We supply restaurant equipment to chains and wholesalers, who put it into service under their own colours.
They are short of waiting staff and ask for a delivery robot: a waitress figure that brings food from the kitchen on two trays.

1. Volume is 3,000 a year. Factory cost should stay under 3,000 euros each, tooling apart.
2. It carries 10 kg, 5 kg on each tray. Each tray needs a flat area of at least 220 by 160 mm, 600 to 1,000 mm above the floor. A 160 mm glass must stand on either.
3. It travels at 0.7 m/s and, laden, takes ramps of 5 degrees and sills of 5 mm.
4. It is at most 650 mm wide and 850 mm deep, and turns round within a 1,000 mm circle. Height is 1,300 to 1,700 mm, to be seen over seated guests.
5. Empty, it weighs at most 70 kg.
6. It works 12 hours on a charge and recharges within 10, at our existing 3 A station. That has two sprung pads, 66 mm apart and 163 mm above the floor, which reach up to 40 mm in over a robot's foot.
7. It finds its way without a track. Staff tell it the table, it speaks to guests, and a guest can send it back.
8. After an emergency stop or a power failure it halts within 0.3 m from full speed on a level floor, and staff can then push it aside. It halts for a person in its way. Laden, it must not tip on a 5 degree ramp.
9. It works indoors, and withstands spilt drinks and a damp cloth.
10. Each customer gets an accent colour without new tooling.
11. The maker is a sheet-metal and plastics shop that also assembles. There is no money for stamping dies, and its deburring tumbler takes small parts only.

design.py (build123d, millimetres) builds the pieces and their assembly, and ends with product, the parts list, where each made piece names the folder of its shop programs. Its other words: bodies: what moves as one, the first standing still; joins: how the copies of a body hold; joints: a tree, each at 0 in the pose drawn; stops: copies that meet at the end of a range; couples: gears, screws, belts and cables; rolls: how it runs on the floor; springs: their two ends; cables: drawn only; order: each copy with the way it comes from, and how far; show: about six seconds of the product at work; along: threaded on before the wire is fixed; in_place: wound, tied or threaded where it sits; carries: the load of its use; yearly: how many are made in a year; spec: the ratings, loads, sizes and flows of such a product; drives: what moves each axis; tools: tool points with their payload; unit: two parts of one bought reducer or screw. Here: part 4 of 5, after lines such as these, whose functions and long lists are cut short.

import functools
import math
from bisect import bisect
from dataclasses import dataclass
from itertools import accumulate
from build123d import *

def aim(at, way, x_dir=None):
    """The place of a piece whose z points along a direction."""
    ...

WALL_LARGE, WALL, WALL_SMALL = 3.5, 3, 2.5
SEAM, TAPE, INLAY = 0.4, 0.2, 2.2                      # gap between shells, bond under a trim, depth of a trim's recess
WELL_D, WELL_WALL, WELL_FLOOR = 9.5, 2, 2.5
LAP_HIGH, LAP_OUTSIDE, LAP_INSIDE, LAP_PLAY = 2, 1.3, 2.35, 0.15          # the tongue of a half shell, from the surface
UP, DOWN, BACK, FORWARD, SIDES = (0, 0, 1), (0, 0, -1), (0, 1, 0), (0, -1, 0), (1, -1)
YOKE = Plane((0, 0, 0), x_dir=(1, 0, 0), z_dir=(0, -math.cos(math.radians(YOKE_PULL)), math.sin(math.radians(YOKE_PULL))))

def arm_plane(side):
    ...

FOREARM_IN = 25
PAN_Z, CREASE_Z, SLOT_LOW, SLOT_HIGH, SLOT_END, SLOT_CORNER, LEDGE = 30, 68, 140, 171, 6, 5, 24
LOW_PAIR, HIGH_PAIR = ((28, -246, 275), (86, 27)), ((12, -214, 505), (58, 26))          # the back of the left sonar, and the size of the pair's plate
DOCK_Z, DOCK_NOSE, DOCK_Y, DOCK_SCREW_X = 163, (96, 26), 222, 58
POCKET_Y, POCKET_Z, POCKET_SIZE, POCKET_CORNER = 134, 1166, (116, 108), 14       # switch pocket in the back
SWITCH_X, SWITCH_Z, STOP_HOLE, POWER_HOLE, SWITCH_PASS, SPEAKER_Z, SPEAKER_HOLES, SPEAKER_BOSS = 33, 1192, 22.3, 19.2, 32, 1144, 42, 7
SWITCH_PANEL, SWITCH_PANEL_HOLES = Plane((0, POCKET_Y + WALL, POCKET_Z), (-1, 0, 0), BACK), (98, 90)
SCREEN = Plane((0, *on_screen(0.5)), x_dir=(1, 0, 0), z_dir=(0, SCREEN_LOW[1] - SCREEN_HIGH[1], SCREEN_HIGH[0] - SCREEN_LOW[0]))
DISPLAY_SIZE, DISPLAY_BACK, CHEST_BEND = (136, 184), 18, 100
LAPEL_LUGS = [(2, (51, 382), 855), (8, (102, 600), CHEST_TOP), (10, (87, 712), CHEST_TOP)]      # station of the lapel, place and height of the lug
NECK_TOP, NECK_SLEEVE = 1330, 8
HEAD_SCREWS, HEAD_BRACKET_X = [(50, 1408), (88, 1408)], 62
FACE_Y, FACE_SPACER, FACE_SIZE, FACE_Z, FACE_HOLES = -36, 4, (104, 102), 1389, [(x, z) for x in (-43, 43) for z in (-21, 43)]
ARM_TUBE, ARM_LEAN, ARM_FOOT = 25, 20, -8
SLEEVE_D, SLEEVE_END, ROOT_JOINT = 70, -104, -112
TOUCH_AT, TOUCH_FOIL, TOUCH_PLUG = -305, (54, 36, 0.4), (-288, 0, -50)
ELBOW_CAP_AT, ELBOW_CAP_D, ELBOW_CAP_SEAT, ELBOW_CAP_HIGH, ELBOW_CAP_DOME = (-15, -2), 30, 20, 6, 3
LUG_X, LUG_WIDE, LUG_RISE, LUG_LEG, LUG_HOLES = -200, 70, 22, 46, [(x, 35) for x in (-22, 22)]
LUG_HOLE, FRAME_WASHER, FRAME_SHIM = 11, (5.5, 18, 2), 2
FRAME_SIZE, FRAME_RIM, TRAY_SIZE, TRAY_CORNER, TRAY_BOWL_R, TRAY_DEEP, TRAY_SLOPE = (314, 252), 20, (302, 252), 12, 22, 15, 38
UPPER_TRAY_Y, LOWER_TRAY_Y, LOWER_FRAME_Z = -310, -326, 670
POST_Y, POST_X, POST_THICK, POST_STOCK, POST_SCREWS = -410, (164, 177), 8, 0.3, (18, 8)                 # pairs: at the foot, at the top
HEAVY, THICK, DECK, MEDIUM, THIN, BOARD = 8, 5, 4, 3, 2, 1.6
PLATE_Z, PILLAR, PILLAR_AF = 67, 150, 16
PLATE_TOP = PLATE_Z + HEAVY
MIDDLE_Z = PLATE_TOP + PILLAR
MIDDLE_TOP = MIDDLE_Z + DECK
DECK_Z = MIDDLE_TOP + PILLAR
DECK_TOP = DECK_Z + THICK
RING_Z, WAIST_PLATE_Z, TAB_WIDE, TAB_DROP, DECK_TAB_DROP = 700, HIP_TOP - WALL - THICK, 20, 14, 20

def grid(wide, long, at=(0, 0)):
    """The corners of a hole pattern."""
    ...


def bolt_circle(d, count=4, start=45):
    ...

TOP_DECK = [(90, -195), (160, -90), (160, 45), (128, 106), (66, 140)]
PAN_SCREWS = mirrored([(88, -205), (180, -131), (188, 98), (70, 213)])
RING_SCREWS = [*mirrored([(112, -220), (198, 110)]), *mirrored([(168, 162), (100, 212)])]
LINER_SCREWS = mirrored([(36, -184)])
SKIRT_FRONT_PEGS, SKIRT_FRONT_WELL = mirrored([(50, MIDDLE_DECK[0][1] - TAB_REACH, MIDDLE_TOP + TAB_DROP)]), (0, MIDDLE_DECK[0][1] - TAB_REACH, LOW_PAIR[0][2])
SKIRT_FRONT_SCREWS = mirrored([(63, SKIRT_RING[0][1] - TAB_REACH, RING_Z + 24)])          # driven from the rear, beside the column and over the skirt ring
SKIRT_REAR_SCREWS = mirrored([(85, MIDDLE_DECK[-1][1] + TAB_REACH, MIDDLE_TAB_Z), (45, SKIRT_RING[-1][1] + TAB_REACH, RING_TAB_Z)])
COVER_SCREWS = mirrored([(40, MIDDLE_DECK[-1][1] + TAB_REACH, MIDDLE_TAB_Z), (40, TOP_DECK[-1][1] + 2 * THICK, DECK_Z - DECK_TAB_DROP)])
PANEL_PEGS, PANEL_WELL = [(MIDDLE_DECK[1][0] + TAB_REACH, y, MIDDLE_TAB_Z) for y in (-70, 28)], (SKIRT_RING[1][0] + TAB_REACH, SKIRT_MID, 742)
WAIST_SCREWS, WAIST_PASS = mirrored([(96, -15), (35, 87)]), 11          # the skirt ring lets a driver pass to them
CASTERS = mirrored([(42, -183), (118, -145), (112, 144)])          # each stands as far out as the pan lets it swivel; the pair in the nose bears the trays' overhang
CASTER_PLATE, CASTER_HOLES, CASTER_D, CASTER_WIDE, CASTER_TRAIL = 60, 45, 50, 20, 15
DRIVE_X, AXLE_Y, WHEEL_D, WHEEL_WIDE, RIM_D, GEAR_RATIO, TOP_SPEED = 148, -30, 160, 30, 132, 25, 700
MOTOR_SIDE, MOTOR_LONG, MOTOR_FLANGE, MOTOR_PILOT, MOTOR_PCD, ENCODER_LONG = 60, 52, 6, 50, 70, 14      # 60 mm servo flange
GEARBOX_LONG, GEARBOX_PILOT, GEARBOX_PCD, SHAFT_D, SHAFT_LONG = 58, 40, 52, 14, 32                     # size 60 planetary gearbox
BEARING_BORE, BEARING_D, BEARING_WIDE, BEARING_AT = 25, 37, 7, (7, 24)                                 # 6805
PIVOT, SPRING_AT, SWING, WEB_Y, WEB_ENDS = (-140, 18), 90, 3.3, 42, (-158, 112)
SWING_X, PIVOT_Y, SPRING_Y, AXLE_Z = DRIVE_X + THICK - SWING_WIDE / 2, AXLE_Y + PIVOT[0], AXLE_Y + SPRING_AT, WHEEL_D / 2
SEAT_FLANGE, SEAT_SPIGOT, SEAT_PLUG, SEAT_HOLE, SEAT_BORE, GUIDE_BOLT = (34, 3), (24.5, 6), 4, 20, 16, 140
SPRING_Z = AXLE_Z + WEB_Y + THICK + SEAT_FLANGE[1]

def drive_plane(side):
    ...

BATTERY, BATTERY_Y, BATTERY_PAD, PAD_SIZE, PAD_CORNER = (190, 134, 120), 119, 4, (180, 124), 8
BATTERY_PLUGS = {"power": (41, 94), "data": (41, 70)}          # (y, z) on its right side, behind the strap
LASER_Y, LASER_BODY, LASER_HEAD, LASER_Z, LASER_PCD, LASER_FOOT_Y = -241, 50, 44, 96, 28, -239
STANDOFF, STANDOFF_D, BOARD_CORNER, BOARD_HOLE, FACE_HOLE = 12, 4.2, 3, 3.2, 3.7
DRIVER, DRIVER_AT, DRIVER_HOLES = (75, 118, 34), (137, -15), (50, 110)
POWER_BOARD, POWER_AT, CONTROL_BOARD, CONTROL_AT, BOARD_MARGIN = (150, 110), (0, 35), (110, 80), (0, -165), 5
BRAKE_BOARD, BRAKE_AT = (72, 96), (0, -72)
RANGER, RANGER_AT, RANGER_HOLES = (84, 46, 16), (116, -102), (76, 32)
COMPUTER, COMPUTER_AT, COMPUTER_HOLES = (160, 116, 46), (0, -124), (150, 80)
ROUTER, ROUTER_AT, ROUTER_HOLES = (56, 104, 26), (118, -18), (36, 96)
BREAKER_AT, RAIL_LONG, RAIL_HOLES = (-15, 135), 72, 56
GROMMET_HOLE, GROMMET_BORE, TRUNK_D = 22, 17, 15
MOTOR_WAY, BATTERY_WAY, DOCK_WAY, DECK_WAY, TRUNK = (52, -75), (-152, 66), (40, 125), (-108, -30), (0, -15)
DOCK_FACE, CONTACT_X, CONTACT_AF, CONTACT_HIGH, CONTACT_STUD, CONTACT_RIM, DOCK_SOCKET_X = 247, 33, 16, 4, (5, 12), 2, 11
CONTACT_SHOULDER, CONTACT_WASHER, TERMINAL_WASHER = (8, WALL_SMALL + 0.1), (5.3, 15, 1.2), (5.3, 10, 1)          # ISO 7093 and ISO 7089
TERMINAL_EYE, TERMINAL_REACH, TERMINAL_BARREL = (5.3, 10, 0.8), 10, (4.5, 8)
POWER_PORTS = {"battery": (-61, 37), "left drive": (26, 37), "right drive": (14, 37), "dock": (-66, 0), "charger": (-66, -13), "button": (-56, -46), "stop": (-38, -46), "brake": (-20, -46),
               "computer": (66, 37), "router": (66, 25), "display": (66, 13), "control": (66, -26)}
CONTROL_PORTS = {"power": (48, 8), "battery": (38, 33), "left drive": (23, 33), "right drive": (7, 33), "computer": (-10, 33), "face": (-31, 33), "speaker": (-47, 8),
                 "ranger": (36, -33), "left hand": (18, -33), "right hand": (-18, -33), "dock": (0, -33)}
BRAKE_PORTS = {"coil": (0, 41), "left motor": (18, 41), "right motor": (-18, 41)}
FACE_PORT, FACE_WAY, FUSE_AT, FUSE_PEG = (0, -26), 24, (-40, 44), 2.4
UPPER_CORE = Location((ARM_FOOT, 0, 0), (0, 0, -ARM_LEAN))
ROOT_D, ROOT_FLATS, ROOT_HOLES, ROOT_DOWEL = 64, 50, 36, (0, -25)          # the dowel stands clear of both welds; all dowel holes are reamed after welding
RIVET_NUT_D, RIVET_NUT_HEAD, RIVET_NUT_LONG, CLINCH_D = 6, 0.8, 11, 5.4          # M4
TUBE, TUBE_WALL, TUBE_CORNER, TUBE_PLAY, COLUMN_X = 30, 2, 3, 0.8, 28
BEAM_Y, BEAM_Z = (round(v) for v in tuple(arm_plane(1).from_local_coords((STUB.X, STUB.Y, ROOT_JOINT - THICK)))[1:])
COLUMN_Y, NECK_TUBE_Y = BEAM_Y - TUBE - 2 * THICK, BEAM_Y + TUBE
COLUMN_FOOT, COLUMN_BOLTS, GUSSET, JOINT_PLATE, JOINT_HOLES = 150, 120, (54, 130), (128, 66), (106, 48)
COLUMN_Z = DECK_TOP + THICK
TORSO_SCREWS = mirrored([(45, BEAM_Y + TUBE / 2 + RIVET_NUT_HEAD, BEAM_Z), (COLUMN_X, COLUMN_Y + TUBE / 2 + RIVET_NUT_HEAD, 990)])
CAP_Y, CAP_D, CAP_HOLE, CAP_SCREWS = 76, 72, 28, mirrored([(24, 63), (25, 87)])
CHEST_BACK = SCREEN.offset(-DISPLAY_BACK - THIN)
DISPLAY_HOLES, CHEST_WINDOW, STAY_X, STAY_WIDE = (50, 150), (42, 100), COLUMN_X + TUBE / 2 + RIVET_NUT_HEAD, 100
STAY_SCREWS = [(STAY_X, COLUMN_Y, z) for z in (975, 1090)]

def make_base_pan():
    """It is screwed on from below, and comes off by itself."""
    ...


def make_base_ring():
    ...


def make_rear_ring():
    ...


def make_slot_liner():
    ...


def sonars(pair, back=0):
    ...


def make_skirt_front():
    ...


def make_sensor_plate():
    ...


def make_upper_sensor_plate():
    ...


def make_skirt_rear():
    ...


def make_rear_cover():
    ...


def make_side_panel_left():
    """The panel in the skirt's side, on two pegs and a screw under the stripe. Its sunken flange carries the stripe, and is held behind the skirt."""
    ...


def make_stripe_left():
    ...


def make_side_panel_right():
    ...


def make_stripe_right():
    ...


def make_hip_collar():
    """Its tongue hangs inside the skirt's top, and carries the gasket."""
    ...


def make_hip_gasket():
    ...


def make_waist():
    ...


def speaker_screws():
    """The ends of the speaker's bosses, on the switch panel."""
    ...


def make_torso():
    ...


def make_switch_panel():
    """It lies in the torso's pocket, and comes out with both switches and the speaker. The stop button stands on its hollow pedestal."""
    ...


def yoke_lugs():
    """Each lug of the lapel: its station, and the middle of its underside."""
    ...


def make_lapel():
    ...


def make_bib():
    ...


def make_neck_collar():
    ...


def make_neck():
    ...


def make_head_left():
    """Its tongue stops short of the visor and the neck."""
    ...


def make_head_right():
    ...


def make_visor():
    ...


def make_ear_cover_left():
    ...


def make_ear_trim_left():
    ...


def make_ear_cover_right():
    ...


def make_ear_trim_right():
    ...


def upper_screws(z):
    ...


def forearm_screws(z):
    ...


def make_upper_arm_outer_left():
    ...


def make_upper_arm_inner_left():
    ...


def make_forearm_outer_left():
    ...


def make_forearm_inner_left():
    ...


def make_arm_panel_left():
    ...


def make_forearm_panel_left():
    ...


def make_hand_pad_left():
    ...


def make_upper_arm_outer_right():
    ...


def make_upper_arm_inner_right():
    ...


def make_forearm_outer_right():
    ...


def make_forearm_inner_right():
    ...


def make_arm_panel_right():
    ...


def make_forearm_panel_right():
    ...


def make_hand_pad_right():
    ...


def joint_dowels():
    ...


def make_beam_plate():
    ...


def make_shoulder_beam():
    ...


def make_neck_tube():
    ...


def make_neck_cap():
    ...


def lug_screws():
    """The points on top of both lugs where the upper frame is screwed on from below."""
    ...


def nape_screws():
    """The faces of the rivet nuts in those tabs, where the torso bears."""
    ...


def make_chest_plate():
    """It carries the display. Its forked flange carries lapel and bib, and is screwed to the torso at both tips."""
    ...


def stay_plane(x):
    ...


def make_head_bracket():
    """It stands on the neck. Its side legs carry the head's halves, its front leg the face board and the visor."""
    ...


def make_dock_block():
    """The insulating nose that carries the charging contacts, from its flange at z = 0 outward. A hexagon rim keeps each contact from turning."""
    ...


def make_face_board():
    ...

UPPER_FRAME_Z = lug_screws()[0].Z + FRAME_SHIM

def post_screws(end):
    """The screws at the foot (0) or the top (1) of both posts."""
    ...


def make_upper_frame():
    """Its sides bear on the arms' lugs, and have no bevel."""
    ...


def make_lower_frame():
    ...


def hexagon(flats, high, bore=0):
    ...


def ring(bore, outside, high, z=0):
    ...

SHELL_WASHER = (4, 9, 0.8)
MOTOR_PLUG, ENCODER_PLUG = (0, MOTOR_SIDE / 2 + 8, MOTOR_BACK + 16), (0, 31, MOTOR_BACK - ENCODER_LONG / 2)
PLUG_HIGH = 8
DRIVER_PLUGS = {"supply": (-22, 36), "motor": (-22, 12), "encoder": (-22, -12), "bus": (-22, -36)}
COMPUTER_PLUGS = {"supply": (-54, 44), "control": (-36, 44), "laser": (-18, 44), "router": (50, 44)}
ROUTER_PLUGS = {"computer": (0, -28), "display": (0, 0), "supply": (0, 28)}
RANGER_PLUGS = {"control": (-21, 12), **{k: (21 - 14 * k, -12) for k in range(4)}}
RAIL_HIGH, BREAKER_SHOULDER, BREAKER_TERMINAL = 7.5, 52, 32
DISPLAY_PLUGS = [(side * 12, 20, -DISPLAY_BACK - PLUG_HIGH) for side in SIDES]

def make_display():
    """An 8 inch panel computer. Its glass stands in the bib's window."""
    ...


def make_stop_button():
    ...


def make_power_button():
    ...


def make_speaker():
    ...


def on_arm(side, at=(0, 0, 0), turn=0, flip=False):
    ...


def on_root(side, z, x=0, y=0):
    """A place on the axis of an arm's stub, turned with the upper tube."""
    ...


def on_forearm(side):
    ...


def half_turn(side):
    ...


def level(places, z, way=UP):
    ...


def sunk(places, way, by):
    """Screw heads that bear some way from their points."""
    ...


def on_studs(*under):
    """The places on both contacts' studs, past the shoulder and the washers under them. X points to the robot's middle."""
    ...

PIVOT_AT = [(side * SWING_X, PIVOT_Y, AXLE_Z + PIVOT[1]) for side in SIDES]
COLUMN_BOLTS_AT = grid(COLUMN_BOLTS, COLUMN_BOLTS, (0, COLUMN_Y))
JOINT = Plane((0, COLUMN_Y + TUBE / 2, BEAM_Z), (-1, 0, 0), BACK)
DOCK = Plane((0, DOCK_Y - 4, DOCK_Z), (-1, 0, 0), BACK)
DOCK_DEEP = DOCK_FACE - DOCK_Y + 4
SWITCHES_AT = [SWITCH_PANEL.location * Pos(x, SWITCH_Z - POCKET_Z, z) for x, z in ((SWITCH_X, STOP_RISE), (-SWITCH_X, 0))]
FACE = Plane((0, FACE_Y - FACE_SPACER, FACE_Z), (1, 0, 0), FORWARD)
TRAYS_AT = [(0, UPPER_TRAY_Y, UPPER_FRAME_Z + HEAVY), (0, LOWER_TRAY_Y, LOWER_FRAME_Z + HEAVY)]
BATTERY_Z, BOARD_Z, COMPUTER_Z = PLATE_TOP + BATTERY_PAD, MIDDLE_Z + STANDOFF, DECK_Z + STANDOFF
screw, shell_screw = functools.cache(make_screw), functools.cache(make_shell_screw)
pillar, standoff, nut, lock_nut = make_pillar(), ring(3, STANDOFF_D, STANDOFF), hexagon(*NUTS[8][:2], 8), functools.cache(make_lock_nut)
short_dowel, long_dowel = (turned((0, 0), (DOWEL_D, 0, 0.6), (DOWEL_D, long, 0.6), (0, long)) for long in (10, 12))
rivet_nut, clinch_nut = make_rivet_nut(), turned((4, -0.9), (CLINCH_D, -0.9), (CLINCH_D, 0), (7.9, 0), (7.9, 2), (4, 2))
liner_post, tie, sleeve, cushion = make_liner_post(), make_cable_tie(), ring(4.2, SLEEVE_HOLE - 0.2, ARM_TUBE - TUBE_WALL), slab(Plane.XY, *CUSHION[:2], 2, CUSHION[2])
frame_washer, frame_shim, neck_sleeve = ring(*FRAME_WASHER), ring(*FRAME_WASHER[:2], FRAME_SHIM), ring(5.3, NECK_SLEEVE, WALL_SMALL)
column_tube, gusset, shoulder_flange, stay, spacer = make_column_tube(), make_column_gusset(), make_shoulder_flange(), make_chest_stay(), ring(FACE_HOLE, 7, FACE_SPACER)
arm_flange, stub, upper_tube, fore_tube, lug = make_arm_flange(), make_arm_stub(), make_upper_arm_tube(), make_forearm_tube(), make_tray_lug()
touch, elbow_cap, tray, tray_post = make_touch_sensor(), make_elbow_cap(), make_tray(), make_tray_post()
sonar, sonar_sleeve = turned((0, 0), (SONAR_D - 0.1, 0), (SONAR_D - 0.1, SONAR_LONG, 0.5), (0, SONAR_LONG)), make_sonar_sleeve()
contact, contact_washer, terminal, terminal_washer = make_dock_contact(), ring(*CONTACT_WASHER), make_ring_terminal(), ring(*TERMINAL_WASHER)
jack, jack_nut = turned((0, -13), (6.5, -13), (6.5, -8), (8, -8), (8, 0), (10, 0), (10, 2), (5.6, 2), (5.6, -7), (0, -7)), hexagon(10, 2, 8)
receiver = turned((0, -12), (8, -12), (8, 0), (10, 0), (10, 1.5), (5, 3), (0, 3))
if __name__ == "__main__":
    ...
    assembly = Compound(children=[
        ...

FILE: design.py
        *[at * lock_nut(8) for at in level(COLUMN_BOLTS_AT, DECK_Z, DOWN)],  # Column nut
        *[JOINT.location * Pos(at) * short_dowel for at in joint_dowels()],  # Beam dowel
        JOINT.offset(THICK).location * make_beam_plate(),  # Beam plate-1
        *[JOINT.offset(2 * THICK).location * Pos(at) * screw("ISO4762 M6x20") for at in grid(*JOINT_HOLES)],  # Beam screw
        *[aim(JOINT.from_local_coords(at), FORWARD) * lock_nut(6) for at in grid(*JOINT_HOLES)],  # Beam nut
        Pos(0, BEAM_Y, BEAM_Z) * make_shoulder_beam(),  # Shoulder beam-1
        *[on_root(side, ROOT_JOINT - HEAVY) * shoulder_flange for side in SIDES],  # Shoulder flange
        *[on_root(side, ROOT_JOINT - HEAVY, *ROOT_DOWEL) * long_dowel for side in SIDES],  # Shoulder dowel
        Pos(0, NECK_TUBE_Y, BEAM_Z - TUBE / 2) * make_neck_tube(),  # Neck tube-1
        Pos(0, 0, NECK_TOP - THICK) * make_neck_cap(),  # Neck cap-1
        *[aim(at, BACK) * rivet_nut for at in TORSO_SCREWS],  # Torso nut
        *[aim((side * x, y, z), (side, 0, 0)) * rivet_nut for side in SIDES for x, y, z in STAY_SCREWS],  # Stay nut
        *[Pos(*TRUNK, z + 2) * tie for z in (COLUMN_Z, WAIST_PLATE_Z + THICK)],  # Cable tie

        Pos() * make_base_pan(),  # Base pan-1
        *[at * shell_screw(10) for at in level(PAN_SCREWS, PLATE_Z - WELL_FLOOR, DOWN)],  # Pan screw
        Pos() * make_base_ring(),  # Base ring-1
        Pos() * make_rear_ring(),  # Rear ring-1
        *[at * shell_screw(10) for at in level(RING_SCREWS, PLATE_TOP + WELL_FLOOR)],  # Ring screw
        Pos() * make_slot_liner(),  # Slot liner-1
        *[at * liner_post for at in level(LINER_SCREWS, PLATE_TOP)],  # Liner post
        *[at * shell_screw(10) for at in level(LINER_SCREWS, SLOT_LOW + WALL_SMALL)],  # Liner screw
        Pos() * make_side_panel_left(),  # Left side panel-1
        Pos() * make_side_panel_right(),  # Right side panel-1
        Pos() * make_stripe_left(),  # Left stripe-1
        Pos() * make_stripe_right(),  # Right stripe-1
        *[aim((side * (PANEL_WELL[0] + WELL_FLOOR), *PANEL_WELL[1:]), (side, 0, 0)) * shell_screw(10) for side in SIDES],  # Panel screw
        Pos() * make_skirt_front(),  # Skirt front-1
        *[at * screw("TAPPING 4.2x19") for at in sunk(SKIRT_FRONT_SCREWS, BACK, DECK)],  # Skirt front screw
        *[at * shell_screw(10) for at in sunk([SKIRT_FRONT_WELL], FORWARD, WELL_FLOOR)],  # Skirt foot screw
        Pos() * make_sensor_plate(),  # Sensor plate-1
        *[aim(at, FORWARD) * sonar for at in sonars(LOW_PAIR)],  # Sonar
        Pos() * make_upper_sensor_plate(),  # Upper sensor plate-1
        *[aim(at, FORWARD) * sonar for at in sonars(HIGH_PAIR)],  # Upper sonar
        *[aim(at, FORWARD) * sonar_sleeve for at in sonars(LOW_PAIR)],  # Sonar sleeve
        *[aim(at, FORWARD) * sonar_sleeve for at in sonars(HIGH_PAIR)],  # Upper sonar sleeve
        Pos() * make_skirt_rear(),  # Skirt rear-1
        *[at * shell_screw(10) for at in sunk(SKIRT_REAR_SCREWS, BACK, WELL_FLOOR)],  # Skirt rear screw
        Pos() * make_rear_cover(),  # Rear cover-1
        *[at * shell_screw(10) for at in sunk(COVER_SCREWS, BACK, WELL_FLOOR)],  # Cover screw
        DOCK.location * make_dock_block(),  # Dock block-1
        *[aim(DOCK.from_local_coords((side * DOCK_SCREW_X, 0, -WALL_SMALL)), FORWARD) * screw("TAPPING 3.5x13") for side in SIDES],  # Dock screw
        *[DOCK.location * Pos(side * CONTACT_X, 0, DOCK_DEEP) * contact for side in SIDES],  # Dock contact
        *[at * contact_washer for at in on_studs()],  # Contact washer
        *[at * terminal for at in on_studs(CONTACT_WASHER)],  # Ring terminal
        *[at * terminal_washer for at in on_studs(CONTACT_WASHER, TERMINAL_EYE)],  # Terminal washer
        *[at * lock_nut(5) for at in on_studs(CONTACT_WASHER, TERMINAL_EYE, TERMINAL_WASHER)],  # Contact nut
        DOCK.location * Pos(DOCK_SOCKET_X, 0, DOCK_DEEP) * jack,  # Charging socket-1
        DOCK.location * Pos(-DOCK_SOCKET_X, 0, DOCK_DEEP) * receiver,  # Infrared receiver-1
        *[aim(DOCK.from_local_coords((side * DOCK_SOCKET_X, 0, DOCK_DEEP - WALL_SMALL)), FORWARD) * jack_nut for side in SIDES],  # Socket nut
        Pos() * make_hip_collar(),  # Hip collar-1
        Pos() * make_hip_gasket(),  # Hip gasket-1
        Pos() * make_waist(),  # Waist-1
        *[at * screw("TAPPING 4.2x19") for at in level(WAIST_SCREWS, WAIST_PLATE_Z, DOWN)],  # Waist screw

        Pos() * make_bib(),  # Bib-1
        Pos() * make_lapel(),  # Lapel-1
        Pos() * make_chest_plate(),  # Chest plate-1
        *[aim(foot - YOKE.z_dir * THIN, -YOKE.z_dir) * screw("TAPPING 3.5x16") for k, foot in yoke_lugs() if abs(k) > LAPEL_LUGS[0][0]],  # Yoke screw
        *[aim(foot, -YOKE.z_dir) * screw("TAPPING 3.5x13") for k, foot in yoke_lugs() if abs(k) == LAPEL_LUGS[0][0]],  # Chin screw
        SCREEN.location * make_display(),  # Display-1
        *[aim(CHEST_BACK.from_local_coords(at), -SCREEN.z_dir) * screw("ISO7045 M3x6") for at in grid(*DISPLAY_HOLES)],  # Display screw
        *[stay_plane(x).location * stay for x in (STAY_X, -STAY_X - THIN)],  # Chest stay
        *[aim(at, BACK) * rivet_nut for at in nape_screws()],  # Nape nut
        *[aim((side * (x + THIN), y, z), (side, 0, 0)) * screw("ISO7045 M4x12") for side in SIDES for x, y, z in STAY_SCREWS],  # Stay screw
        Pos() * make_torso(),  # Torso-1
        *[at * shell_screw(12) for at in sunk(TORSO_SCREWS, BACK, WELL_FLOOR)],  # Torso screw
        *[at * shell_screw(12) for at in sunk(nape_screws(), BACK, WELL_FLOOR)],  # Nape screw
        SWITCH_PANEL.location * make_switch_panel(),  # Switch panel-1
        *[SWITCH_PANEL.location * Pos(at) * screw("TAPPING 3.5x13") for at in grid(*SWITCH_PANEL_HOLES)],  # Switch panel screw
        SWITCHES_AT[0] * make_stop_button(),  # Stop button-1
        SWITCHES_AT[0] * ring(22, 29, 5, -WALL - 5),  # Stop button nut-1
        SWITCHES_AT[1] * make_power_button(),  # Power button-1
        SWITCHES_AT[1] * Pos(0, 0, -WALL - 3) * hexagon(22, 3, 19),  # Power button nut-1
        SWITCH_PANEL.location * Pos(0, SPEAKER_Z - POCKET_Z, -WALL - SPEAKER_BOSS) * make_speaker(),  # Speaker-1
        *[SWITCH_PANEL.location * at * screw("TAPPING 2.9x9.5") for at in sunk(speaker_screws(), DOWN, THIN)],  # Speaker screw

        *[on_root(side, ROOT_JOINT) * arm_flange for side in SIDES],  # Arm flange
        *[on_root(side, ROOT_JOINT + THICK, *at) * screw("ISO4762 M6x12") for side in SIDES for at in grid(ROOT_HOLES, ROOT_HOLES)],  # Arm root screw
        *[on_root(side, ROOT_JOINT + THICK) * stub for side in SIDES],  # Arm stub
        *[on_arm(side, UPPER_CORE.position, -ARM_LEAN) * upper_tube for side in SIDES],  # Upper arm tube
        *[on_forearm(side) * fore_tube for side in SIDES],  # Forearm tube
        *[on_arm(side, (LUG_X, 0, 0)) * lug for side in SIDES],  # Tray lug
        *[on_arm(side) * half_turn(side) * touch for side in SIDES],  # Touch sensor
        *[on_arm(side, at) * sleeve for side in SIDES for z in [TUBE_WALL - ARM_TUBE / 2] for at in upper_screws(z) + forearm_screws(z)],  # Arm sleeve
        on_arm(1) * make_upper_arm_inner_left(),  # Left upper arm inner-1
        on_arm(-1) * make_upper_arm_inner_right(),  # Right upper arm inner-1
        on_arm(1) * make_upper_arm_outer_left(),  # Left upper arm outer-1
        on_arm(-1) * make_upper_arm_outer_right(),  # Right upper arm outer-1
        on_arm(1) * make_forearm_inner_left(),  # Left forearm inner-1
        on_arm(-1) * make_forearm_inner_right(),  # Right forearm inner-1
        on_arm(1) * make_forearm_outer_left(),  # Left forearm outer-1
        on_arm(-1) * make_forearm_outer_right(),  # Right forearm outer-1
        *[on_arm(side, at) * screw("TAPPING 3.5x38") for side in SIDES for z in [ARM_TUBE / 2 + WELL_FLOOR] for at in upper_screws(z) + forearm_screws(z)],  # Arm shell screw
        on_arm(1) * make_arm_panel_left(),  # Left arm panel-1
        on_arm(-1) * make_arm_panel_right(),  # Right arm panel-1
        on_arm(1) * make_forearm_panel_left(),  # Left forearm panel-1
        on_arm(-1) * make_forearm_panel_right(),  # Right forearm panel-1
        on_arm(1) * make_hand_pad_left(),  # Left hand pad-1
        on_arm(-1) * make_hand_pad_right(),  # Right hand pad-1
        *[on_arm(side, (*ELBOW_CAP_AT, ELBOW_CAP_SEAT - 2)) * elbow_cap for side in SIDES],  # Elbow cap

        Pos() * make_neck_collar(),  # Neck collar-1
        Pos() * make_neck(),  # Neck-1
        *[at * neck_sleeve for at in level(CAP_SCREWS, NECK_TOP)],  # Neck sleeve
        Pos() * make_head_bracket(),  # Head bracket-1
        *[aim((side * (HEAD_BRACKET_X - MEDIUM), y, z), (-side, 0, 0)) * clinch_nut for side in SIDES for y, z in HEAD_SCREWS],  # Head nut
        *[at * screw("ISO7380 M5x12") for at in level(CAP_SCREWS, NECK_TOP + WALL_SMALL + MEDIUM)],  # Neck screw
        *[FACE.location * Pos(*at, -FACE_SPACER) * spacer for at in FACE_HOLES],  # Face spacer
        FACE.location * make_face_board(),  # Face board-1
        Pos() * make_visor(),  # Visor-1
        *[aim((x, FACE_Y + MEDIUM, FACE_Z + z), BACK) * screw("TAPPING 3.5x16") for x, z in FACE_HOLES],  # Face screw
        Pos() * make_head_left(),  # Left head shell-1
        Pos() * make_head_right(),  # Right head shell-1
        *[aim((side * (HEAD_BRACKET_X + WELL_FLOOR), y, z), (side, 0, 0)) * shell_screw(10) for side in SIDES for y, z in HEAD_SCREWS],  # Head screw
        Pos() * make_ear_cover_left(),  # Left ear cover-1
        Pos() * make_ear_cover_right(),  # Right ear cover-1
        Pos() * make_ear_trim_left(),  # Left ear trim-1
        Pos() * make_ear_trim_right(),  # Right ear trim-1

        Pos(0, 0, UPPER_FRAME_Z) * make_upper_frame(),  # Upper frame-1
        *[Pos(at) * frame_shim for at in lug_screws()],  # Frame shim
        *[at * frame_washer for at in sunk(lug_screws(), DOWN, THICK)],  # Frame washer
        *[at * screw("ISO7380 M5x16") for at in sunk(lug_screws(), DOWN, THICK + FRAME_WASHER[2])],  # Frame screw
        *[Pos(side * POST_X[0], POST_Y, LOWER_FRAME_Z + HEAVY) * half_turn(side) * tray_post for side in SIDES],  # Tray post
        Pos(0, 0, LOWER_FRAME_Z) * make_lower_frame(),  # Lower frame-1
        *[at * screw("ISO10642 M4x16") for at in level(post_screws(0), LOWER_FRAME_Z, DOWN) + level(post_screws(1), UPPER_FRAME_Z + HEAVY)],  # Post screw
        *[Pos(at) * tray for at in TRAYS_AT],  # Tray
    ])


# ---------------------------------------------------------------- the product

HANDS = (("Left", "left", 1, 1), ("Right", "right", -1, 2))          # name, word, side, number of the copy


def copies(name, last, first=1):
    return [f"{name}-{k}" for k in range(first, last + 1)]


def share(name, each, k):
    """The k-th lot of copies."""
    return copies(name, each * k, each * (k - 1) + 1)


def xyz(v):
    return [round(c, 3) for c in Vector(v)]


def made(material, finish, *names):
    """Pieces of one material and finish. Each has the folder of its name."""
    return {name: {"folder": name.lower().replace(" ", "_"), "material": material, "finish": finish} for name in names}


def paired(*names):
    return [f"{hand} {name}" for name in names for hand in ("Left", "Right")]


def bought(what, *names, **words):
    return {name: {"bought": what, **words} for name in names}


def thread(d, pitch, at, way, length, male=False):
    return {"male": male, "d": d, "pitch": pitch, "from": xyz(at), "to": xyz(Vector(at) + Vector(way) * length)}


def put(names, way=UP, travel=60):
    return {"put": [names] if isinstance(names, str) else names, "from": xyz(way), "travel": travel}


def group(name, first, *steps):
    return {"group": name, "steps": [{"put": [first] if isinstance(first, str) else first}, *steps]}

def drive_steps(hand, word, side, k):
    out, inward, bearings = (side, 0, 0), (-side, 0, 0), [[f"Bearing outer ring-{n}", f"Bearing inner ring-{n}"] for n in (2 * k - 1, 2 * k)]
    return [group(f"{word} hub", f"Axle-{k}", *(put(names, inward) for names in (bearings[1], f"Bearing spacer-{k}", f"Bearing housing-{k}", bearings[0], f"Axle circlip-{k}"))),
            group(f"{word} gearbox", [f"Gearbox {part}-{k}" for part in ("case", "input", "output")], put(f"Key-{k}", (0, side, 0))),
            group(f"{word} drive", f"{hand} swing arm-1", put(f"Pivot bush-{2 * k - 1}", out), put(f"Pivot bush-{2 * k}", inward), put(f"@{word} gearbox", inward, 120),
                  put(f"@{word} hub", out), put(share("Housing screw", 4, k), out), put([f"Motor {part}-{k}" for part in ("stator", "rotor", "encoder")], inward),
                  put(share("Motor screw", 4, k), inward, 90), put([f"Wheel rim-{k}", f"Tyre-{k}"], out), put(share("Wheel screw", 4, k), out), put(f"Spring seat-{k}")),
            put(f"@{word} drive", UP, 160), put(f"Pivot pin-{k}", out, 180), put(share("Pivot clip", 2, k))]


def arm_steps(hand, word, side, k):
    at = arm_plane(side)
    out, forward = at.z_dir, -at.x_dir * side
    return [group(f"{word} arm", f"Upper arm tube-{k}", put(f"Arm stub-{k}", -out), put(f"Arm flange-{k}", -out), put(f"Forearm tube-{k}", -out), put(f"Tray lug-{k}", -out),
                  put(share("Arm sleeve", 4, k), out), put(f"{hand} upper arm inner-1", -out, 140)),
            put(f"@{word} arm", out, 120), put(share("Arm root screw", 4, k), out, 140), put(f"{hand} upper arm outer-1", out), put(f"{hand} forearm outer-1", forward, 340),
            group(f"{word} hand", f"{hand} forearm inner-1", put(f"Touch sensor-{k}", out)),
            {"put": [f"@{word} hand"], "path": [xyz(-out * (LAP_HIGH + SEAM)), xyz(Vector(-out.X, -out.Y, 0) * 78), xyz(forward * 400)]},
            put(share("Arm shell screw", 4, k), out), put([f"{hand} arm panel-1", f"{hand} forearm panel-1"], out),
            put(f"Elbow cap-{k}", out), put(f"{hand} hand pad-1", forward - out * 0.17, 110)]


def lead(d, finish, *points, ends_on=None):
    """A cable along straight runs with round corners. With ends_on, its last corner and its end ride on that body."""
    points = [Vector(p) for p in points]
    points = [p for p, before in zip(points, [None] + points) if before is None or (p - before).length > 0.01]
    runs = [b - a for a, b in zip(points, points[1:])]
    wants = [0, *(4.5 * d * math.tan(math.radians(a.get_angle(b)) / 2) for a, b in zip(runs, runs[1:])), 0]
    room = [min(1, (run.length - 1) / max(a + b, 1)) for run, a, b in zip(runs, wants, wants[1:])]
    way = [(points[0], runs[0])]
    for k in range(1, len(runs)):
        cut = wants[k] * min(room[k - 1], room[k])
        way += [(points[k] - runs[k - 1].normalized() * cut, runs[k - 1]), (points[k] + runs[k].normalized() * cut, runs[k])] if cut > 0.1 else []
    way.append((points[-1], runs[-1]))
    return {"d": d, "finish": finish, "through": [[ends_on if ends_on and k >= len(way) - 2 else "chassis", xyz(p), xyz(run.normalized())] for k, (p, run) in enumerate(way)]}


def arch(a, b, z):
    """Up from one socket or hole, across at a height, and down to another."""
    return [a, (a[0], a[1], z), (b[0], b[1], z), b]


def rise(a, b, z):
    """Up from a socket, across at a height, and on up through a hole."""
    return [a, (a[0], a[1], z), (b[0], b[1], z)]


def way_through(hole, k, count, z=0):
    """The k-th of some cables side by side in a grommet."""
    x, y = bolt_circle(TRUNK_D - 4 if count > 4 else 8, count)[k]
    return hole[0] + x, hole[1] + y, z


def power(port, pin=0):
    return POWER_AT[0] + POWER_PORTS[port][0], POWER_AT[1] + POWER_PORTS[port][1] + pin, BOARD_Z + BOARD


def control(port):
    return CONTROL_AT[0] + CONTROL_PORTS[port][0], CONTROL_AT[1] + CONTROL_PORTS[port][1], BOARD_Z + BOARD


def brake(port):
    return BRAKE_AT[0] + BRAKE_PORTS[port][0], BRAKE_AT[1] + BRAKE_PORTS[port][1], BOARD_Z + BOARD


def on_driver(side, plug, aside=0):
    return side * (DRIVER_AT[0] + DRIVER_PLUGS[plug][0]), DRIVER_AT[1] + side * DRIVER_PLUGS[plug][1] + aside, MIDDLE_TOP + DRIVER[2] + PLUG_HIGH


def on_ranger(plug):
    return RANGER_AT[0] + RANGER_PLUGS[plug][0], RANGER_AT[1] + RANGER_PLUGS[plug][1], MIDDLE_TOP + RANGER[2] + PLUG_HIGH


def on_computer(plug):
    return COMPUTER_AT[0] + COMPUTER_PLUGS[plug][0], COMPUTER_AT[1] + COMPUTER_PLUGS[plug][1], COMPUTER_Z + COMPUTER[2] + PLUG_HIGH


def on_router(plug):
    return ROUTER_AT[0] + ROUTER_PLUGS[plug][0], ROUTER_AT[1] + ROUTER_PLUGS[plug][1], DECK_TOP + ROUTER[2] + PLUG_HIGH


def on_breaker(end):
    return BREAKER_AT[0], BREAKER_AT[1] + end * BREAKER_TERMINAL, MIDDLE_TOP + BREAKER_SHOULDER


def drive_leads(word, side):
    cables = []
    for d, plug, at, aside, over in ((6, "motor", MOTOR_PLUG, 4, 305), (5, "encoder", ENCODER_PLUG, -4, 318)):
        hole, end = (side * (MOTOR_WAY[0] + aside), MOTOR_WAY[1] + 2, 195), tuple(drive_plane(side).from_local_coords(at))
        cables.append(lead(d, "black rubber", *arch(on_driver(side, plug, -3), hole, over), (end[0], end[1], 165), end, ends_on=f"{word} swing arm"))
    return [*cables, lead(6, "black rubber", *arch(power(f"{word} drive"), on_driver(side, "supply"), 313 - 16 * side)),
            lead(5, "black rubber", *arch(on_driver(side, "motor", 3), brake(f"{word} motor"), 297)), lead(4, "grey plastic", *arch(control(f"{word} drive"), on_driver(side, "bus"), 290))]


def battery_lead(d, finish, plug, aside, over, *to):
    """Out of the battery's side, forward past the pillar, and up through the middle deck."""
    (y, z), hole = BATTERY_PLUGS[plug], (BATTERY_WAY[0] + aside, BATTERY_WAY[1])
    y, z = BATTERY_Y + y, BATTERY_Z + z
    return lead(d, finish, (-BATTERY[0] / 2 - PLUG_HIGH, y, z), (hole[0] + 8, y, z), (*hole, z), *((*at[:2], over) for at in (hole, *to)), to[-1])


def sonar_lead(k, at):
    """From the ranging module to the back of a sonar; the upper pair's leads climb in front of the top deck."""
    (x, y, z), start, over, clear = at, on_ranger(k), 296 + 5 * k, TOP_DECK[0][1] - 12
    climb = [(x, clear, over), (x, clear, z - 62), (x, y + 32, z - 34)] if z > DECK_Z else [(x, y + 32, over)]
    return lead(3, "grey plastic", start, (*start[:2], over), *climb, (x, y + 32, z), at)


def dock_lead(k, d, finish, x, deep, to):
    hole = way_through(DOCK_WAY, k, 4, 208)
    return lead(d, finish, (x, DOCK_FACE - deep, DOCK_Z), (x, 198, DOCK_Z), (0.6 * x, 198, hole[2]), (0.6 * x, 165, hole[2]), *arch(hole, to, 342 + 4 * k))


def deck_lead(k, start, end, *round_column):
    """From a board up through the top deck, and down into a socket there."""
    hole, over = way_through(DECK_WAY, k, 4), 500 - 12 * k
    return lead(4, "black rubber", *rise(start, hole, 338 + 6 * k), *((x, y, over) for x, y in (hole[:2], *round_column, end[:2])), end)


def trunk_lead(k, d, start, turn_z, *beyond):
    """From a board up the column, to a height where it leaves the trunk."""
    x, y, _ = way_through(TRUNK, k, 7)
    return lead(d, "black rubber", *rise(start, (x, y), 326 + 4 * k), (x, y, turn_z), *beyond)


def to_display(k):
    """The last stretch to one of the display's sockets."""
    return [SCREEN.from_local_coords(Vector(DISPLAY_PLUGS[k]) - Vector(0, 0, back)) for back in (30, 0)]


def to_hand(side):
    """Through the arm's sleeve, down the upper arm, and along the forearm's tube to the foil."""
    over = ARM_TUBE / 2 + 3
    sleeve = [on_root(side, z, side * -28.5).position for z in (-128, -4)]
    elbow = [on_arm(side, at).position for at in ((UPPER_CORE * Pos(-19, 60, -2)).position, (-26, over, -6), (-42, over, -FOREARM_IN), (-266, over, -FOREARM_IN),
                                                  (*TOUCH_PLUG[:2], -FOREARM_IN), TOUCH_PLUG)]
    return [(side * 62, 12, 1140), *sleeve, *elbow]


def face_port():
    return FACE.from_local_coords((*FACE_PORT, 0))


STEEL, POWDER, WHITE, GREY, TURQUOISE = "mild steel S235", "dark grey paint", "#f4f4f4 plastic", "#9a9a9c plastic", "#3cc3cf plastic"
MOTOR, GEARBOX = "brushless servomotor 24 V 100 W 3000 rpm 0.32 N m, 60 mm flange, with Hall sensors and 2500 line encoder", "planetary gearbox size 60, two stages, 25:1"
CASTER, WHEEL = "swivel caster 50 mm, 60 kg, polyurethane wheel", "drive wheel 160 x 30, polyurethane on aluminium"
SONAR, SONAR_SLEEVE = "closed ultrasonic transducer 14 mm, 40 kHz, two wires", "silicone decoupling sleeve for a 14 mm ultrasonic transducer, 30 Shore A"
SONAR_PLATES = (("Sonar", "Sensor plate"), ("Upper sonar", "Upper sensor plate"))
# Screws and studs that join metal to metal in the drives and decks are set with medium thread locker, which is not listed as a join
# No locker comes near ABS: screws that bear on it have a captive washer and a dry patch, and are run in to 0.5 N m. The neck's screws bear on steel sleeves.
SHELL_SCREWS = {10: ["Pan", "Ring", "Liner", "Panel", "Skirt foot", "Skirt rear", "Cover", "Head"], 12: ["Torso", "Nape"]}
SCREWS = {"ISO7380 M6x10": ["Caster"], "ISO4762 M6x20": ["Beam"], "ISO4762 M6x12": ["Bracket", "Wheel", "Arm root"], "ISO4762 M5x20": ["Housing"], "ISO4762 M4x16": ["Motor"],
          "ISO7380 M5x12": ["Neck"], "ISO7380 M5x16": ["Frame"], "ISO10642 M4x16": ["Post"], "ISO7045 M3x6": ["Laser", "Board", "Computer", "Display"],
          "ISO7045 M4x5": ["Rail"], "ISO7045 M4x6": ["Driver", "Router", "Ranging module"], "ISO7045 M4x8": ["Battery", "Laser bracket"], "ISO7045 M4x12": ["Stay"],
          "TAPPING 4.2x19": ["Skirt front", "Waist"], "TAPPING 3.5x13": ["Dock", "Chin", "Switch panel"], "TAPPING 3.5x16": ["Yoke", "Face"],
          "TAPPING 3.5x38": ["Arm shell"], "TAPPING 2.9x9.5": ["Speaker"]}

product = {
    "name": "Restaurant delivery robot",
    "yearly": 3000,
    "pieces": {
        **made("ABS", WHITE, "Base pan", "Base ring", "Rear ring", "Skirt front", "Skirt rear", "Sensor plate", "Upper sensor plate", "Rear cover", "Torso", "Switch panel", "Lapel",
               *paired("side panel", "head shell", "ear cover", "upper arm outer", "upper arm inner", "forearm outer", "forearm inner")),
        **made("ABS", TURQUOISE, "Bib", *paired("stripe", "ear trim")),
        **made("ABS", GREY, "Slot liner", "Neck", "Neck collar", *paired("arm panel", "forearm panel", "hand pad")),
        **made("ABS", "#b9babc plastic", "Tray"), **made("ABS", "#68686b plastic", "Hip collar"), **made("ABS", "#2a2a2c plastic", "Waist"),
        **made("ABS V0", "black plastic", "Dock block"), **made("PC", "#0b0b0d plastic", "Visor"),
        **made(STEEL, POWDER, "Bottom plate", "Middle deck", "Top deck", "Column foot", "Column tube", "Column gusset", "Skirt ring", "Waist plate", "Column head", "Beam plate", "Shoulder beam",
               "Shoulder flange", "Neck tube", "Neck cap", "Arm flange", "Arm stub", "Upper arm tube", "Forearm tube", "Tray lug", "Chest plate", "Chest stay"),
        **made(STEEL, "zinc steel", "Pivot bracket", *paired("swing arm"), "Battery strap", "Battery stop", "Laser bracket"), **made("aluminium 5052-H32", "aluminium", "Head bracket"),
        **made("free-cutting steel 11SMnPb30", "zinc steel", "Pillar"), **made("free-cutting steel 11SMnPb30", "blackened steel", "Bearing spacer"),
        **made("steel C45", "blackened steel", "Axle", "Pivot pin"),
        **made("phosphor bronze", "bronze", "Pivot bush"), **made("brass C360", "nickel", "Dock contact"), **made("acetal (POM)", "black plastic", "Spring seat"),
        **made("spring steel", "steel", "Suspension spring"), **made("rubber EPDM", "black rubber", "Battery pad"),
        **made("aluminium 6061-T6", "aluminium", "Bearing housing"), **made("aluminium 6061-T6", "dark grey anodised aluminium", "Elbow cap"),
        **made("aluminium 6061-T6", "#c4c5c7 paint", "Upper frame", "Lower frame"),
        **made("aluminium A380", "white paint", "Tray post"), **made("FR4", "green plastic", "Power board", "Control board", "Brake board", "Face board"),

        **{f"{use} screw": {"bought": name} for name, uses in SCREWS.items() for use in uses},
        **{f"{use} screw": {"bought": f"pan head screw with captive washer ISO 10644 M4 x {long}, polyamide patch", "material": "steel", "finish": "zinc steel", "grams": 2,
                            "threads": [thread(4, 0.7, (0, 0, 0), DOWN, long - SHELL_WASHER[2], True)]} for long, uses in SHELL_SCREWS.items() for use in uses},
        **bought("large washer ISO 7094 M8, 9 x 28 x 3", "Droop washer", material="steel", finish="zinc steel", grams=13),
        **bought("large washer ISO 7094 M5, 5.5 x 18 x 2", "Frame washer", material="steel", finish="zinc steel", grams=3.6),
        **bought("large washer ISO 7093 M5, 5.3 x 15 x 1.2, brass", "Contact washer", material="brass", finish="nickel", grams=1.6), **bought("ISO7089 M5", "Terminal washer"),
        **bought("crimp ring terminal M5, right-angled, for 1.5 mm2", "Ring terminal", material="copper", finish="tin", grams=1.2),
        **bought("shim washer 5.5 x 18 x 2, from a set of 0.5 to 4", "Frame shim", material="steel", finish="zinc steel", grams=3.6),
        **bought("compression sleeve 8 x 5.3 x 2.5", "Neck sleeve", material="steel", finish="zinc steel", grams=0.6),
        **bought("ISO4017 M8x20", "Pillar bolt"), **bought("ISO4017 M8x25", "Column bolt"), **bought(f"ISO4017 M8x{GUIDE_BOLT}", "Guide bolt"), **bought("ROD M8x30", "Pillar stud"),
        **bought("ISO4032 M8", "Guide nut"), **bought("ISO7040 M8", "Droop nut", "Column nut"), **bought("ISO7040 M5", "Contact nut"),
        **bought("ISO7040 M6", "Beam nut"), **bought("CLINCH M4", "Head nut"),
        **bought("blind rivet nut M4, flat head, grip 0.5 to 2.5", "Torso nut", "Stay nut", "Nape nut", material="steel", finish="zinc steel", grams=1.4, threads=[thread(4, 0.7, (0, 0, -4), DOWN, RIVET_NUT_LONG - 4)]),
        **bought("hexagon spacer M4 x 65, male and female", "Liner post", material="steel", finish="zinc steel", grams=21,
                 threads=[thread(4, 0.7, (0, 0, 0), DOWN, 6, True), thread(4, 0.7, (0, 0, SLOT_LOW - PLATE_TOP), DOWN, 10)]),
        **bought("spacer sleeve 7 x 4.2 x 23", "Arm sleeve", material="aluminium", finish="aluminium", grams=1.5),
        **bought("self-adhesive foam pad 30 x 20 x 6", "Battery cushion", material="foam", finish="black rubber", grams=0.5),
        **bought("self-adhesive closed-cell EPDM foam tape 9 x 4, 820 long", "Hip gasket", material="foam", finish="black rubber", grams=4),
        **bought("cable tie 4.8 x 120", "Cable tie", material="PA6", finish="black plastic", grams=0.6),
        **bought("ISO2338 6x10", "Beam dowel"), **bought("ISO2338 6x12", "Shoulder dowel"), **bought("DIN6799 9", "Pivot clip"), **bought(f"STANDOFF M3x{STANDOFF}", "Standoff"),
        **bought("BEARING 6805", "Bearing outer ring", "Bearing inner ring"), **bought("JACK 5.5x2.1", "Charging socket"),
        **bought("circlip DIN 471 25 x 1.2", "Axle circlip", material="spring steel", finish="blackened steel", grams=2, flexible=True),
        **bought("parallel key DIN 6885 A 5 x 5 x 20", "Key", material="steel C45", finish="steel", grams=4),
        **bought(MOTOR, "Motor stator", material="steel", finish="black paint", grams=680), **bought(MOTOR, "Motor rotor", material="steel", finish="steel", grams=200),
        **bought(MOTOR, "Motor encoder", material="ABS", finish="black plastic", grams=60),
        **bought(GEARBOX, "Gearbox case", material="steel", finish="steel", grams=820,
                 threads=[*(thread(5, 0.8, (x, y, 0), DOWN, 10) for x, y in bolt_circle(GEARBOX_PCD)), *(thread(4, 0.7, (x, y, -GEARBOX_LONG), UP, 12) for x, y in bolt_circle(MOTOR_PCD))]),
        **bought(GEARBOX, "Gearbox input", material="steel", finish="steel", grams=95), **bought(GEARBOX, "Gearbox output", material="steel", finish="steel", grams=245),
        **bought(WHEEL, "Wheel rim", material="aluminium", finish="aluminium", grams=335), **bought(WHEEL, "Tyre", material="polyurethane", finish="dark grey rubber", grams=225),
        **bought(CASTER, "Caster plate", material="steel", finish="zinc steel", grams=125), **bought(CASTER, "Caster fork", material="steel", finish="zinc steel", grams=72),
        **bought(CASTER, "Caster wheel", material="polyurethane", finish="dark grey rubber", grams=45),
        **bought("rubber buffer sleeve 22 x 8", "Bump buffer", material="rubber NR", finish="black rubber", grams=26),
        **bought("rubber grommet for a 22 mm hole, 4 mm panel", "Thin grommet", material="rubber EPDM", finish="black rubber", grams=2),
        **bought("rubber grommet for a 22 mm hole, 5 mm panel", "Thick grommet", material="rubber EPDM", finish="black rubber", grams=2),
        **bought("nylon spacer 7 x 3.7 x 4", "Face spacer", material="PA6", finish="white plastic", grams=0.1),
        **bought("LiFePO4 battery pack 25.6 V 24 Ah with protection board, thermistor and CAN fuel gauge", "Battery", material="ABS", finish="blue plastic", grams=5600),
        **bought("servo driver 24 V, 10 A rated, 20 A peak, CANopen, with enable input", "Servo driver", material="aluminium", finish="black paint", grams=290),
        **bought("fanless industrial computer 12 V 15 W", "Computer", material="aluminium", finish="black paint", grams=1100),
        **bought("wireless router 12 V 3 W", "Router", material="steel", finish="black paint", grams=190),
        **bought("circuit breaker, two poles, 25 A 60 V DC, for 35 mm rail", "Breaker", material="PA6", finish="light grey plastic", grams=220),
        **bought("top-hat rail 35 x 7.5, EN 60715", "Breaker rail", material="steel", finish="zinc steel", grams=26),
        **bought("laser scanner 5 V 2.5 W, 10 m, USB", "Laser scanner", material="PC", finish="#101012 plastic", grams=160,
                 threads=[thread(3, 0.5, (x, y, 0), UP, 6) for x, y in bolt_circle(LASER_PCD, 3, 90)]),
        **bought("8 inch touch panel computer 12 V 6 W", "Display", material="glass", finish="#0b0b0d plastic", grams=480,
                 threads=[thread(3, 0.5, (x, y, -DISPLAY_BACK), UP, 6) for x, y in grid(*DISPLAY_HOLES)]),
        **bought(SONAR, "Sonar", material="aluminium", finish="#d8d8da paint", grams=5), **bought(SONAR, "Upper sonar", material="aluminium", finish="black paint", grams=5),
        **bought(SONAR_SLEEVE, "Sonar sleeve", material="silicone", finish="white rubber", grams=0.9), **bought(SONAR_SLEEVE, "Upper sonar sleeve", material="silicone", finish="black rubber", grams=0.9),
        **bought("ultrasonic ranging module 5 V 0.3 W, four channels with burst drivers and echo amplifiers, 3.3 V UART", "Ranging module", material="ABS", finish="black plastic", grams=45),
        **bought("capacitive touch sensor 5 V, on self-adhesive electrode foil 54 x 36", "Touch sensor", material="PET", finish="black plastic", grams=2),
        **bought("loudspeaker 50 mm, 8 ohm 2 W", "Speaker", material="steel", finish="black paint", grams=48),
        **bought("infrared docking receiver 5 V, M8 x 1", "Infrared receiver", material="PC", finish="black plastic", grams=2, threads=[thread(8, 1, (0, 0, 0), DOWN, 12, True)]),
        **bought("panel nut M8 x 1", "Socket nut", material="brass", finish="nickel", grams=0.6, threads=[thread(8, 1, (0, 0, 0), UP, 2)]),
        **bought("emergency stop switch 22 mm, latching, two break contacts 24 V 5 A", "Stop button", material="PA6", finish="red plastic", grams=45,
                 threads=[thread(22, 1, (0, 0, 0), DOWN, 16, True)]),
        **bought("panel nut M22 x 1", "Stop button nut", material="PA6", finish="black plastic", grams=2, threads=[thread(22, 1, (0, 0, -WALL), DOWN, 5)]),
        **bought("momentary push switch 19 mm, 24 V 5 A", "Power button", material="stainless steel 304", finish="steel", grams=22, threads=[thread(19, 1, (0, 0, 0), DOWN, 14, True)]),
        **bought("panel nut M19 x 1", "Power button nut", material="brass", finish="nickel", grams=3, threads=[thread(19, 1, (0, 0, 0), UP, 3)]),
    },
    "bodies": {
        "chassis": ["Bottom plate-1"],
        **{f"{word} swing arm": [f"{hand} swing arm-1", *share("Pivot bush", 2, k), *share("Bearing outer ring", 2, k), *share("Housing screw", 4, k), *share("Motor screw", 4, k),
                                 *(f"{name}-{k}" for name in ("Gearbox case", "Motor stator", "Motor encoder", "Bearing housing", "Spring seat"))] for hand, word, _, k in HANDS},
        **{f"{word} wheel": [*share("Bearing inner ring", 2, k), *share("Wheel screw", 4, k), *(f"{name}-{k}" for name in ("Gearbox output", "Key", "Axle", "Bearing spacer", "Axle circlip", "Wheel rim", "Tyre"))]
           for _, word, _, k in HANDS},
        **{f"{word} rotor": [f"Motor rotor-{k}", f"Gearbox input-{k}"] for _, word, _, k in HANDS},
        **{f"caster {part} {k}": [f"Caster {part}-{k}"] for part in ("fork", "wheel") for k in range(1, len(CASTERS) + 1)},
    },
    "joins": [
        *([f"Column tube-{k}", f"{plate}-1", "weld"] for k in (1, 2) for plate in ("Column foot", "Skirt ring", "Waist plate", "Column head")),
        *([name, other, "weld"] for k in (1, 2) for name in share("Column gusset", 2, k) for other in (f"Column tube-{k}", "Column foot-1")),
        *(["Shoulder beam-1", other, "weld"] for other in ("Beam plate-1", "Neck tube-1", *copies("Shoulder flange", 2))), ["Neck tube-1", "Neck cap-1", "weld"],
        *([f"{a}-{k}", f"{b}-{k}", "weld"] for k in (1, 2)
          for a, b in (("Arm flange", "Arm stub"), ("Arm stub", "Upper arm tube"), ("Upper arm tube", "Forearm tube"), ("Forearm tube", "Tray lug"))),
        *([name, "Column head-1", "press"] for name in copies("Beam dowel", 2)), *([f"Shoulder dowel-{k}", f"Shoulder flange-{k}", "press"] for k in (1, 2)),
        *([name, "Chest plate-1", "weld"] for name in copies("Chest stay", 2)), *([name, "Chest plate-1", "crimp"] for name in copies("Nape nut", 2)),
        *([name, f"Column tube-{k}", "crimp"] for k in (1, 2) for name in (*share("Stay nut", 2, k), f"Torso nut-{2 * k}")), *([f"Torso nut-{k}", "Shoulder beam-1", "crimp"] for k in (1, 3)),
        # Head nuts and standoffs are self-clinching; the heads and grooves that lock them in the sheet are not drawn
        *([name, "Head bracket-1", "press"] for name in copies("Head nut", 4)),
        *([name, "Middle deck-1", "press"] for name in copies("Standoff", 12)), *([name, "Top deck-1", "press"] for name in copies("Standoff", 16, 13)),
        *([name, f"{hand} swing arm-1", "press"] for hand, _, _, k in HANDS for name in share("Pivot bush", 2, k)),
        *([name, f"Axle-{k}", "press"] for k in (1, 2) for name in share("Bearing inner ring", 2, k)),
        *([f"Axle circlip-{k}", f"Axle-{k}", "snap"] for k in (1, 2)), *([f"Bump buffer-{k}", f"Guide bolt-{k}", "press"] for k in (1, 2)),
        ["Breaker-1", "Breaker rail-1", "snap"],
        # The trims are held by double-sided tape; those that cover screws are peeled off and taped anew
        *([f"{hand} {trim}-1", f"{hand} {shell}-1", "glue"] for hand in ("Left", "Right") for trim, shell in
          (("stripe", "side panel"), ("ear cover", "head shell"), ("ear trim", "head shell"), ("arm panel", "upper arm outer"), ("forearm panel", "forearm outer"), ("hand pad", "forearm inner"),
           ("hand pad", "forearm outer"))),
        *([f"Elbow cap-{k}", f"{hand} upper arm outer-1", "glue"] for hand, _, _, k in HANDS), ["Upper sensor plate-1", "Skirt front-1", "glue"],
        *([f"{can} sleeve-{k}", other, "press"] for can, plate in SONAR_PLATES for k in (1, 2) for other in (f"{can}-{k}", f"{plate}-1")),
        ["Sensor plate-1", "Skirt front-1", "glue"], ["Neck collar-1", "Bib-1", "glue"], ["Battery pad-1", "Bottom plate-1", "glue"],
        ["Battery cushion-1", "Battery stop-1", "glue"], ["Hip gasket-1", "Hip collar-1", "glue"], *([f"Touch sensor-{k}", f"{hand} forearm inner-1", "glue"] for hand, _, _, k in HANDS),
        ["Tray-1", "Upper frame-1", "rests"], ["Tray-2", "Lower frame-1", "rests"],
    ],
    "joints": [
        # On a level floor each suspension stands at 0; it drops to -SWING only over a dip
        *({"name": f"{word} suspension", "type": "hinge", "on": "chassis", "moves": f"{word} swing arm", "at": list(PIVOT_AT[k - 1]), "axis": [1, 0, 0], "range": [-SWING, SWING]}
          for _, word, _, k in HANDS),
        *({"name": f"{word} {part}", "type": "hinge", "on": f"{word} swing arm", "moves": f"{word} {part}", "at": [side * (DRIVE_X + z), AXLE_Y, AXLE_Z], "axis": [1, 0, 0]}
          for part, z in (("wheel", sum(BEARING_AT) / 2), ("rotor", -GEARBOX_LONG)) for _, word, side, _ in HANDS),
        *({"name": f"caster swivel {k}", "type": "hinge", "on": "chassis", "moves": f"caster fork {k}", "at": [x, y, PLATE_Z - 11], "axis": [0, 0, 1]} for k, (x, y) in enumerate(CASTERS, 1)),
        *({"name": f"caster wheel {k}", "type": "hinge", "on": f"caster fork {k}", "moves": f"caster wheel {k}", "at": [x, y + CASTER_TRAIL, CASTER_D / 2], "axis": [1, 0, 0]}
          for k, (x, y) in enumerate(CASTERS, 1)),
    ],
    "stops": [{"joint": f"{word} suspension", "at": at, "between": between} for hand, word, _, k in HANDS
              for at, between in ((SWING, [f"Spring seat-{k}", f"Bump buffer-{k}"]), (-SWING, [f"{hand} swing arm-1", f"Droop washer-{k}"]))],
    "springs": [{"copy": f"Suspension spring-{k}", "from": [f"{word} swing arm", [side * SWING_X, SPRING_Y, SPRING_Z]], "to": ["chassis", [side * SWING_X, SPRING_Y, MIDDLE_Z]]}
                for _, word, side, k in HANDS],
    "couples": [{"follows": f"{word} rotor", "drive": f"{word} wheel", "ratio": GEAR_RATIO, "between": [f"Gearbox input-{k}", f"Gearbox output-{k}"], "unit": True} for _, word, _, k in HANDS],
    # 0.32 N m rated and 0.64 peak at the motor, through 25:1 at 90%; 3,000 rpm gives 720 degrees a second
    "drives": [{"joint": f"{word} wheel", "by": [f"Motor stator-{k}", f"Motor rotor-{k}"], "rated": 7.2, "peak": 14.4, "speed": 720, "brake": False} for _, word, _, k in HANDS],
    "rolls": {"along": [0, -1, 0], "wheels": [*([f"{word} wheel", f"Tyre-{k}"] for _, word, _, k in HANDS), *([f"caster wheel {k}", f"Caster wheel-{k}"] for k in range(1, len(CASTERS) + 1))]},
    "tools": [{"on": f"Tray-{k}", "at": xyz((x, y, z + WALL_SMALL - TRAY_DEEP)), "payload_kg": 5} for k, (x, y, z) in enumerate(TRAYS_AT, 1)],
    "carries": [{"on": [name], "newtons": 49} for name in copies("Tray", 2)],
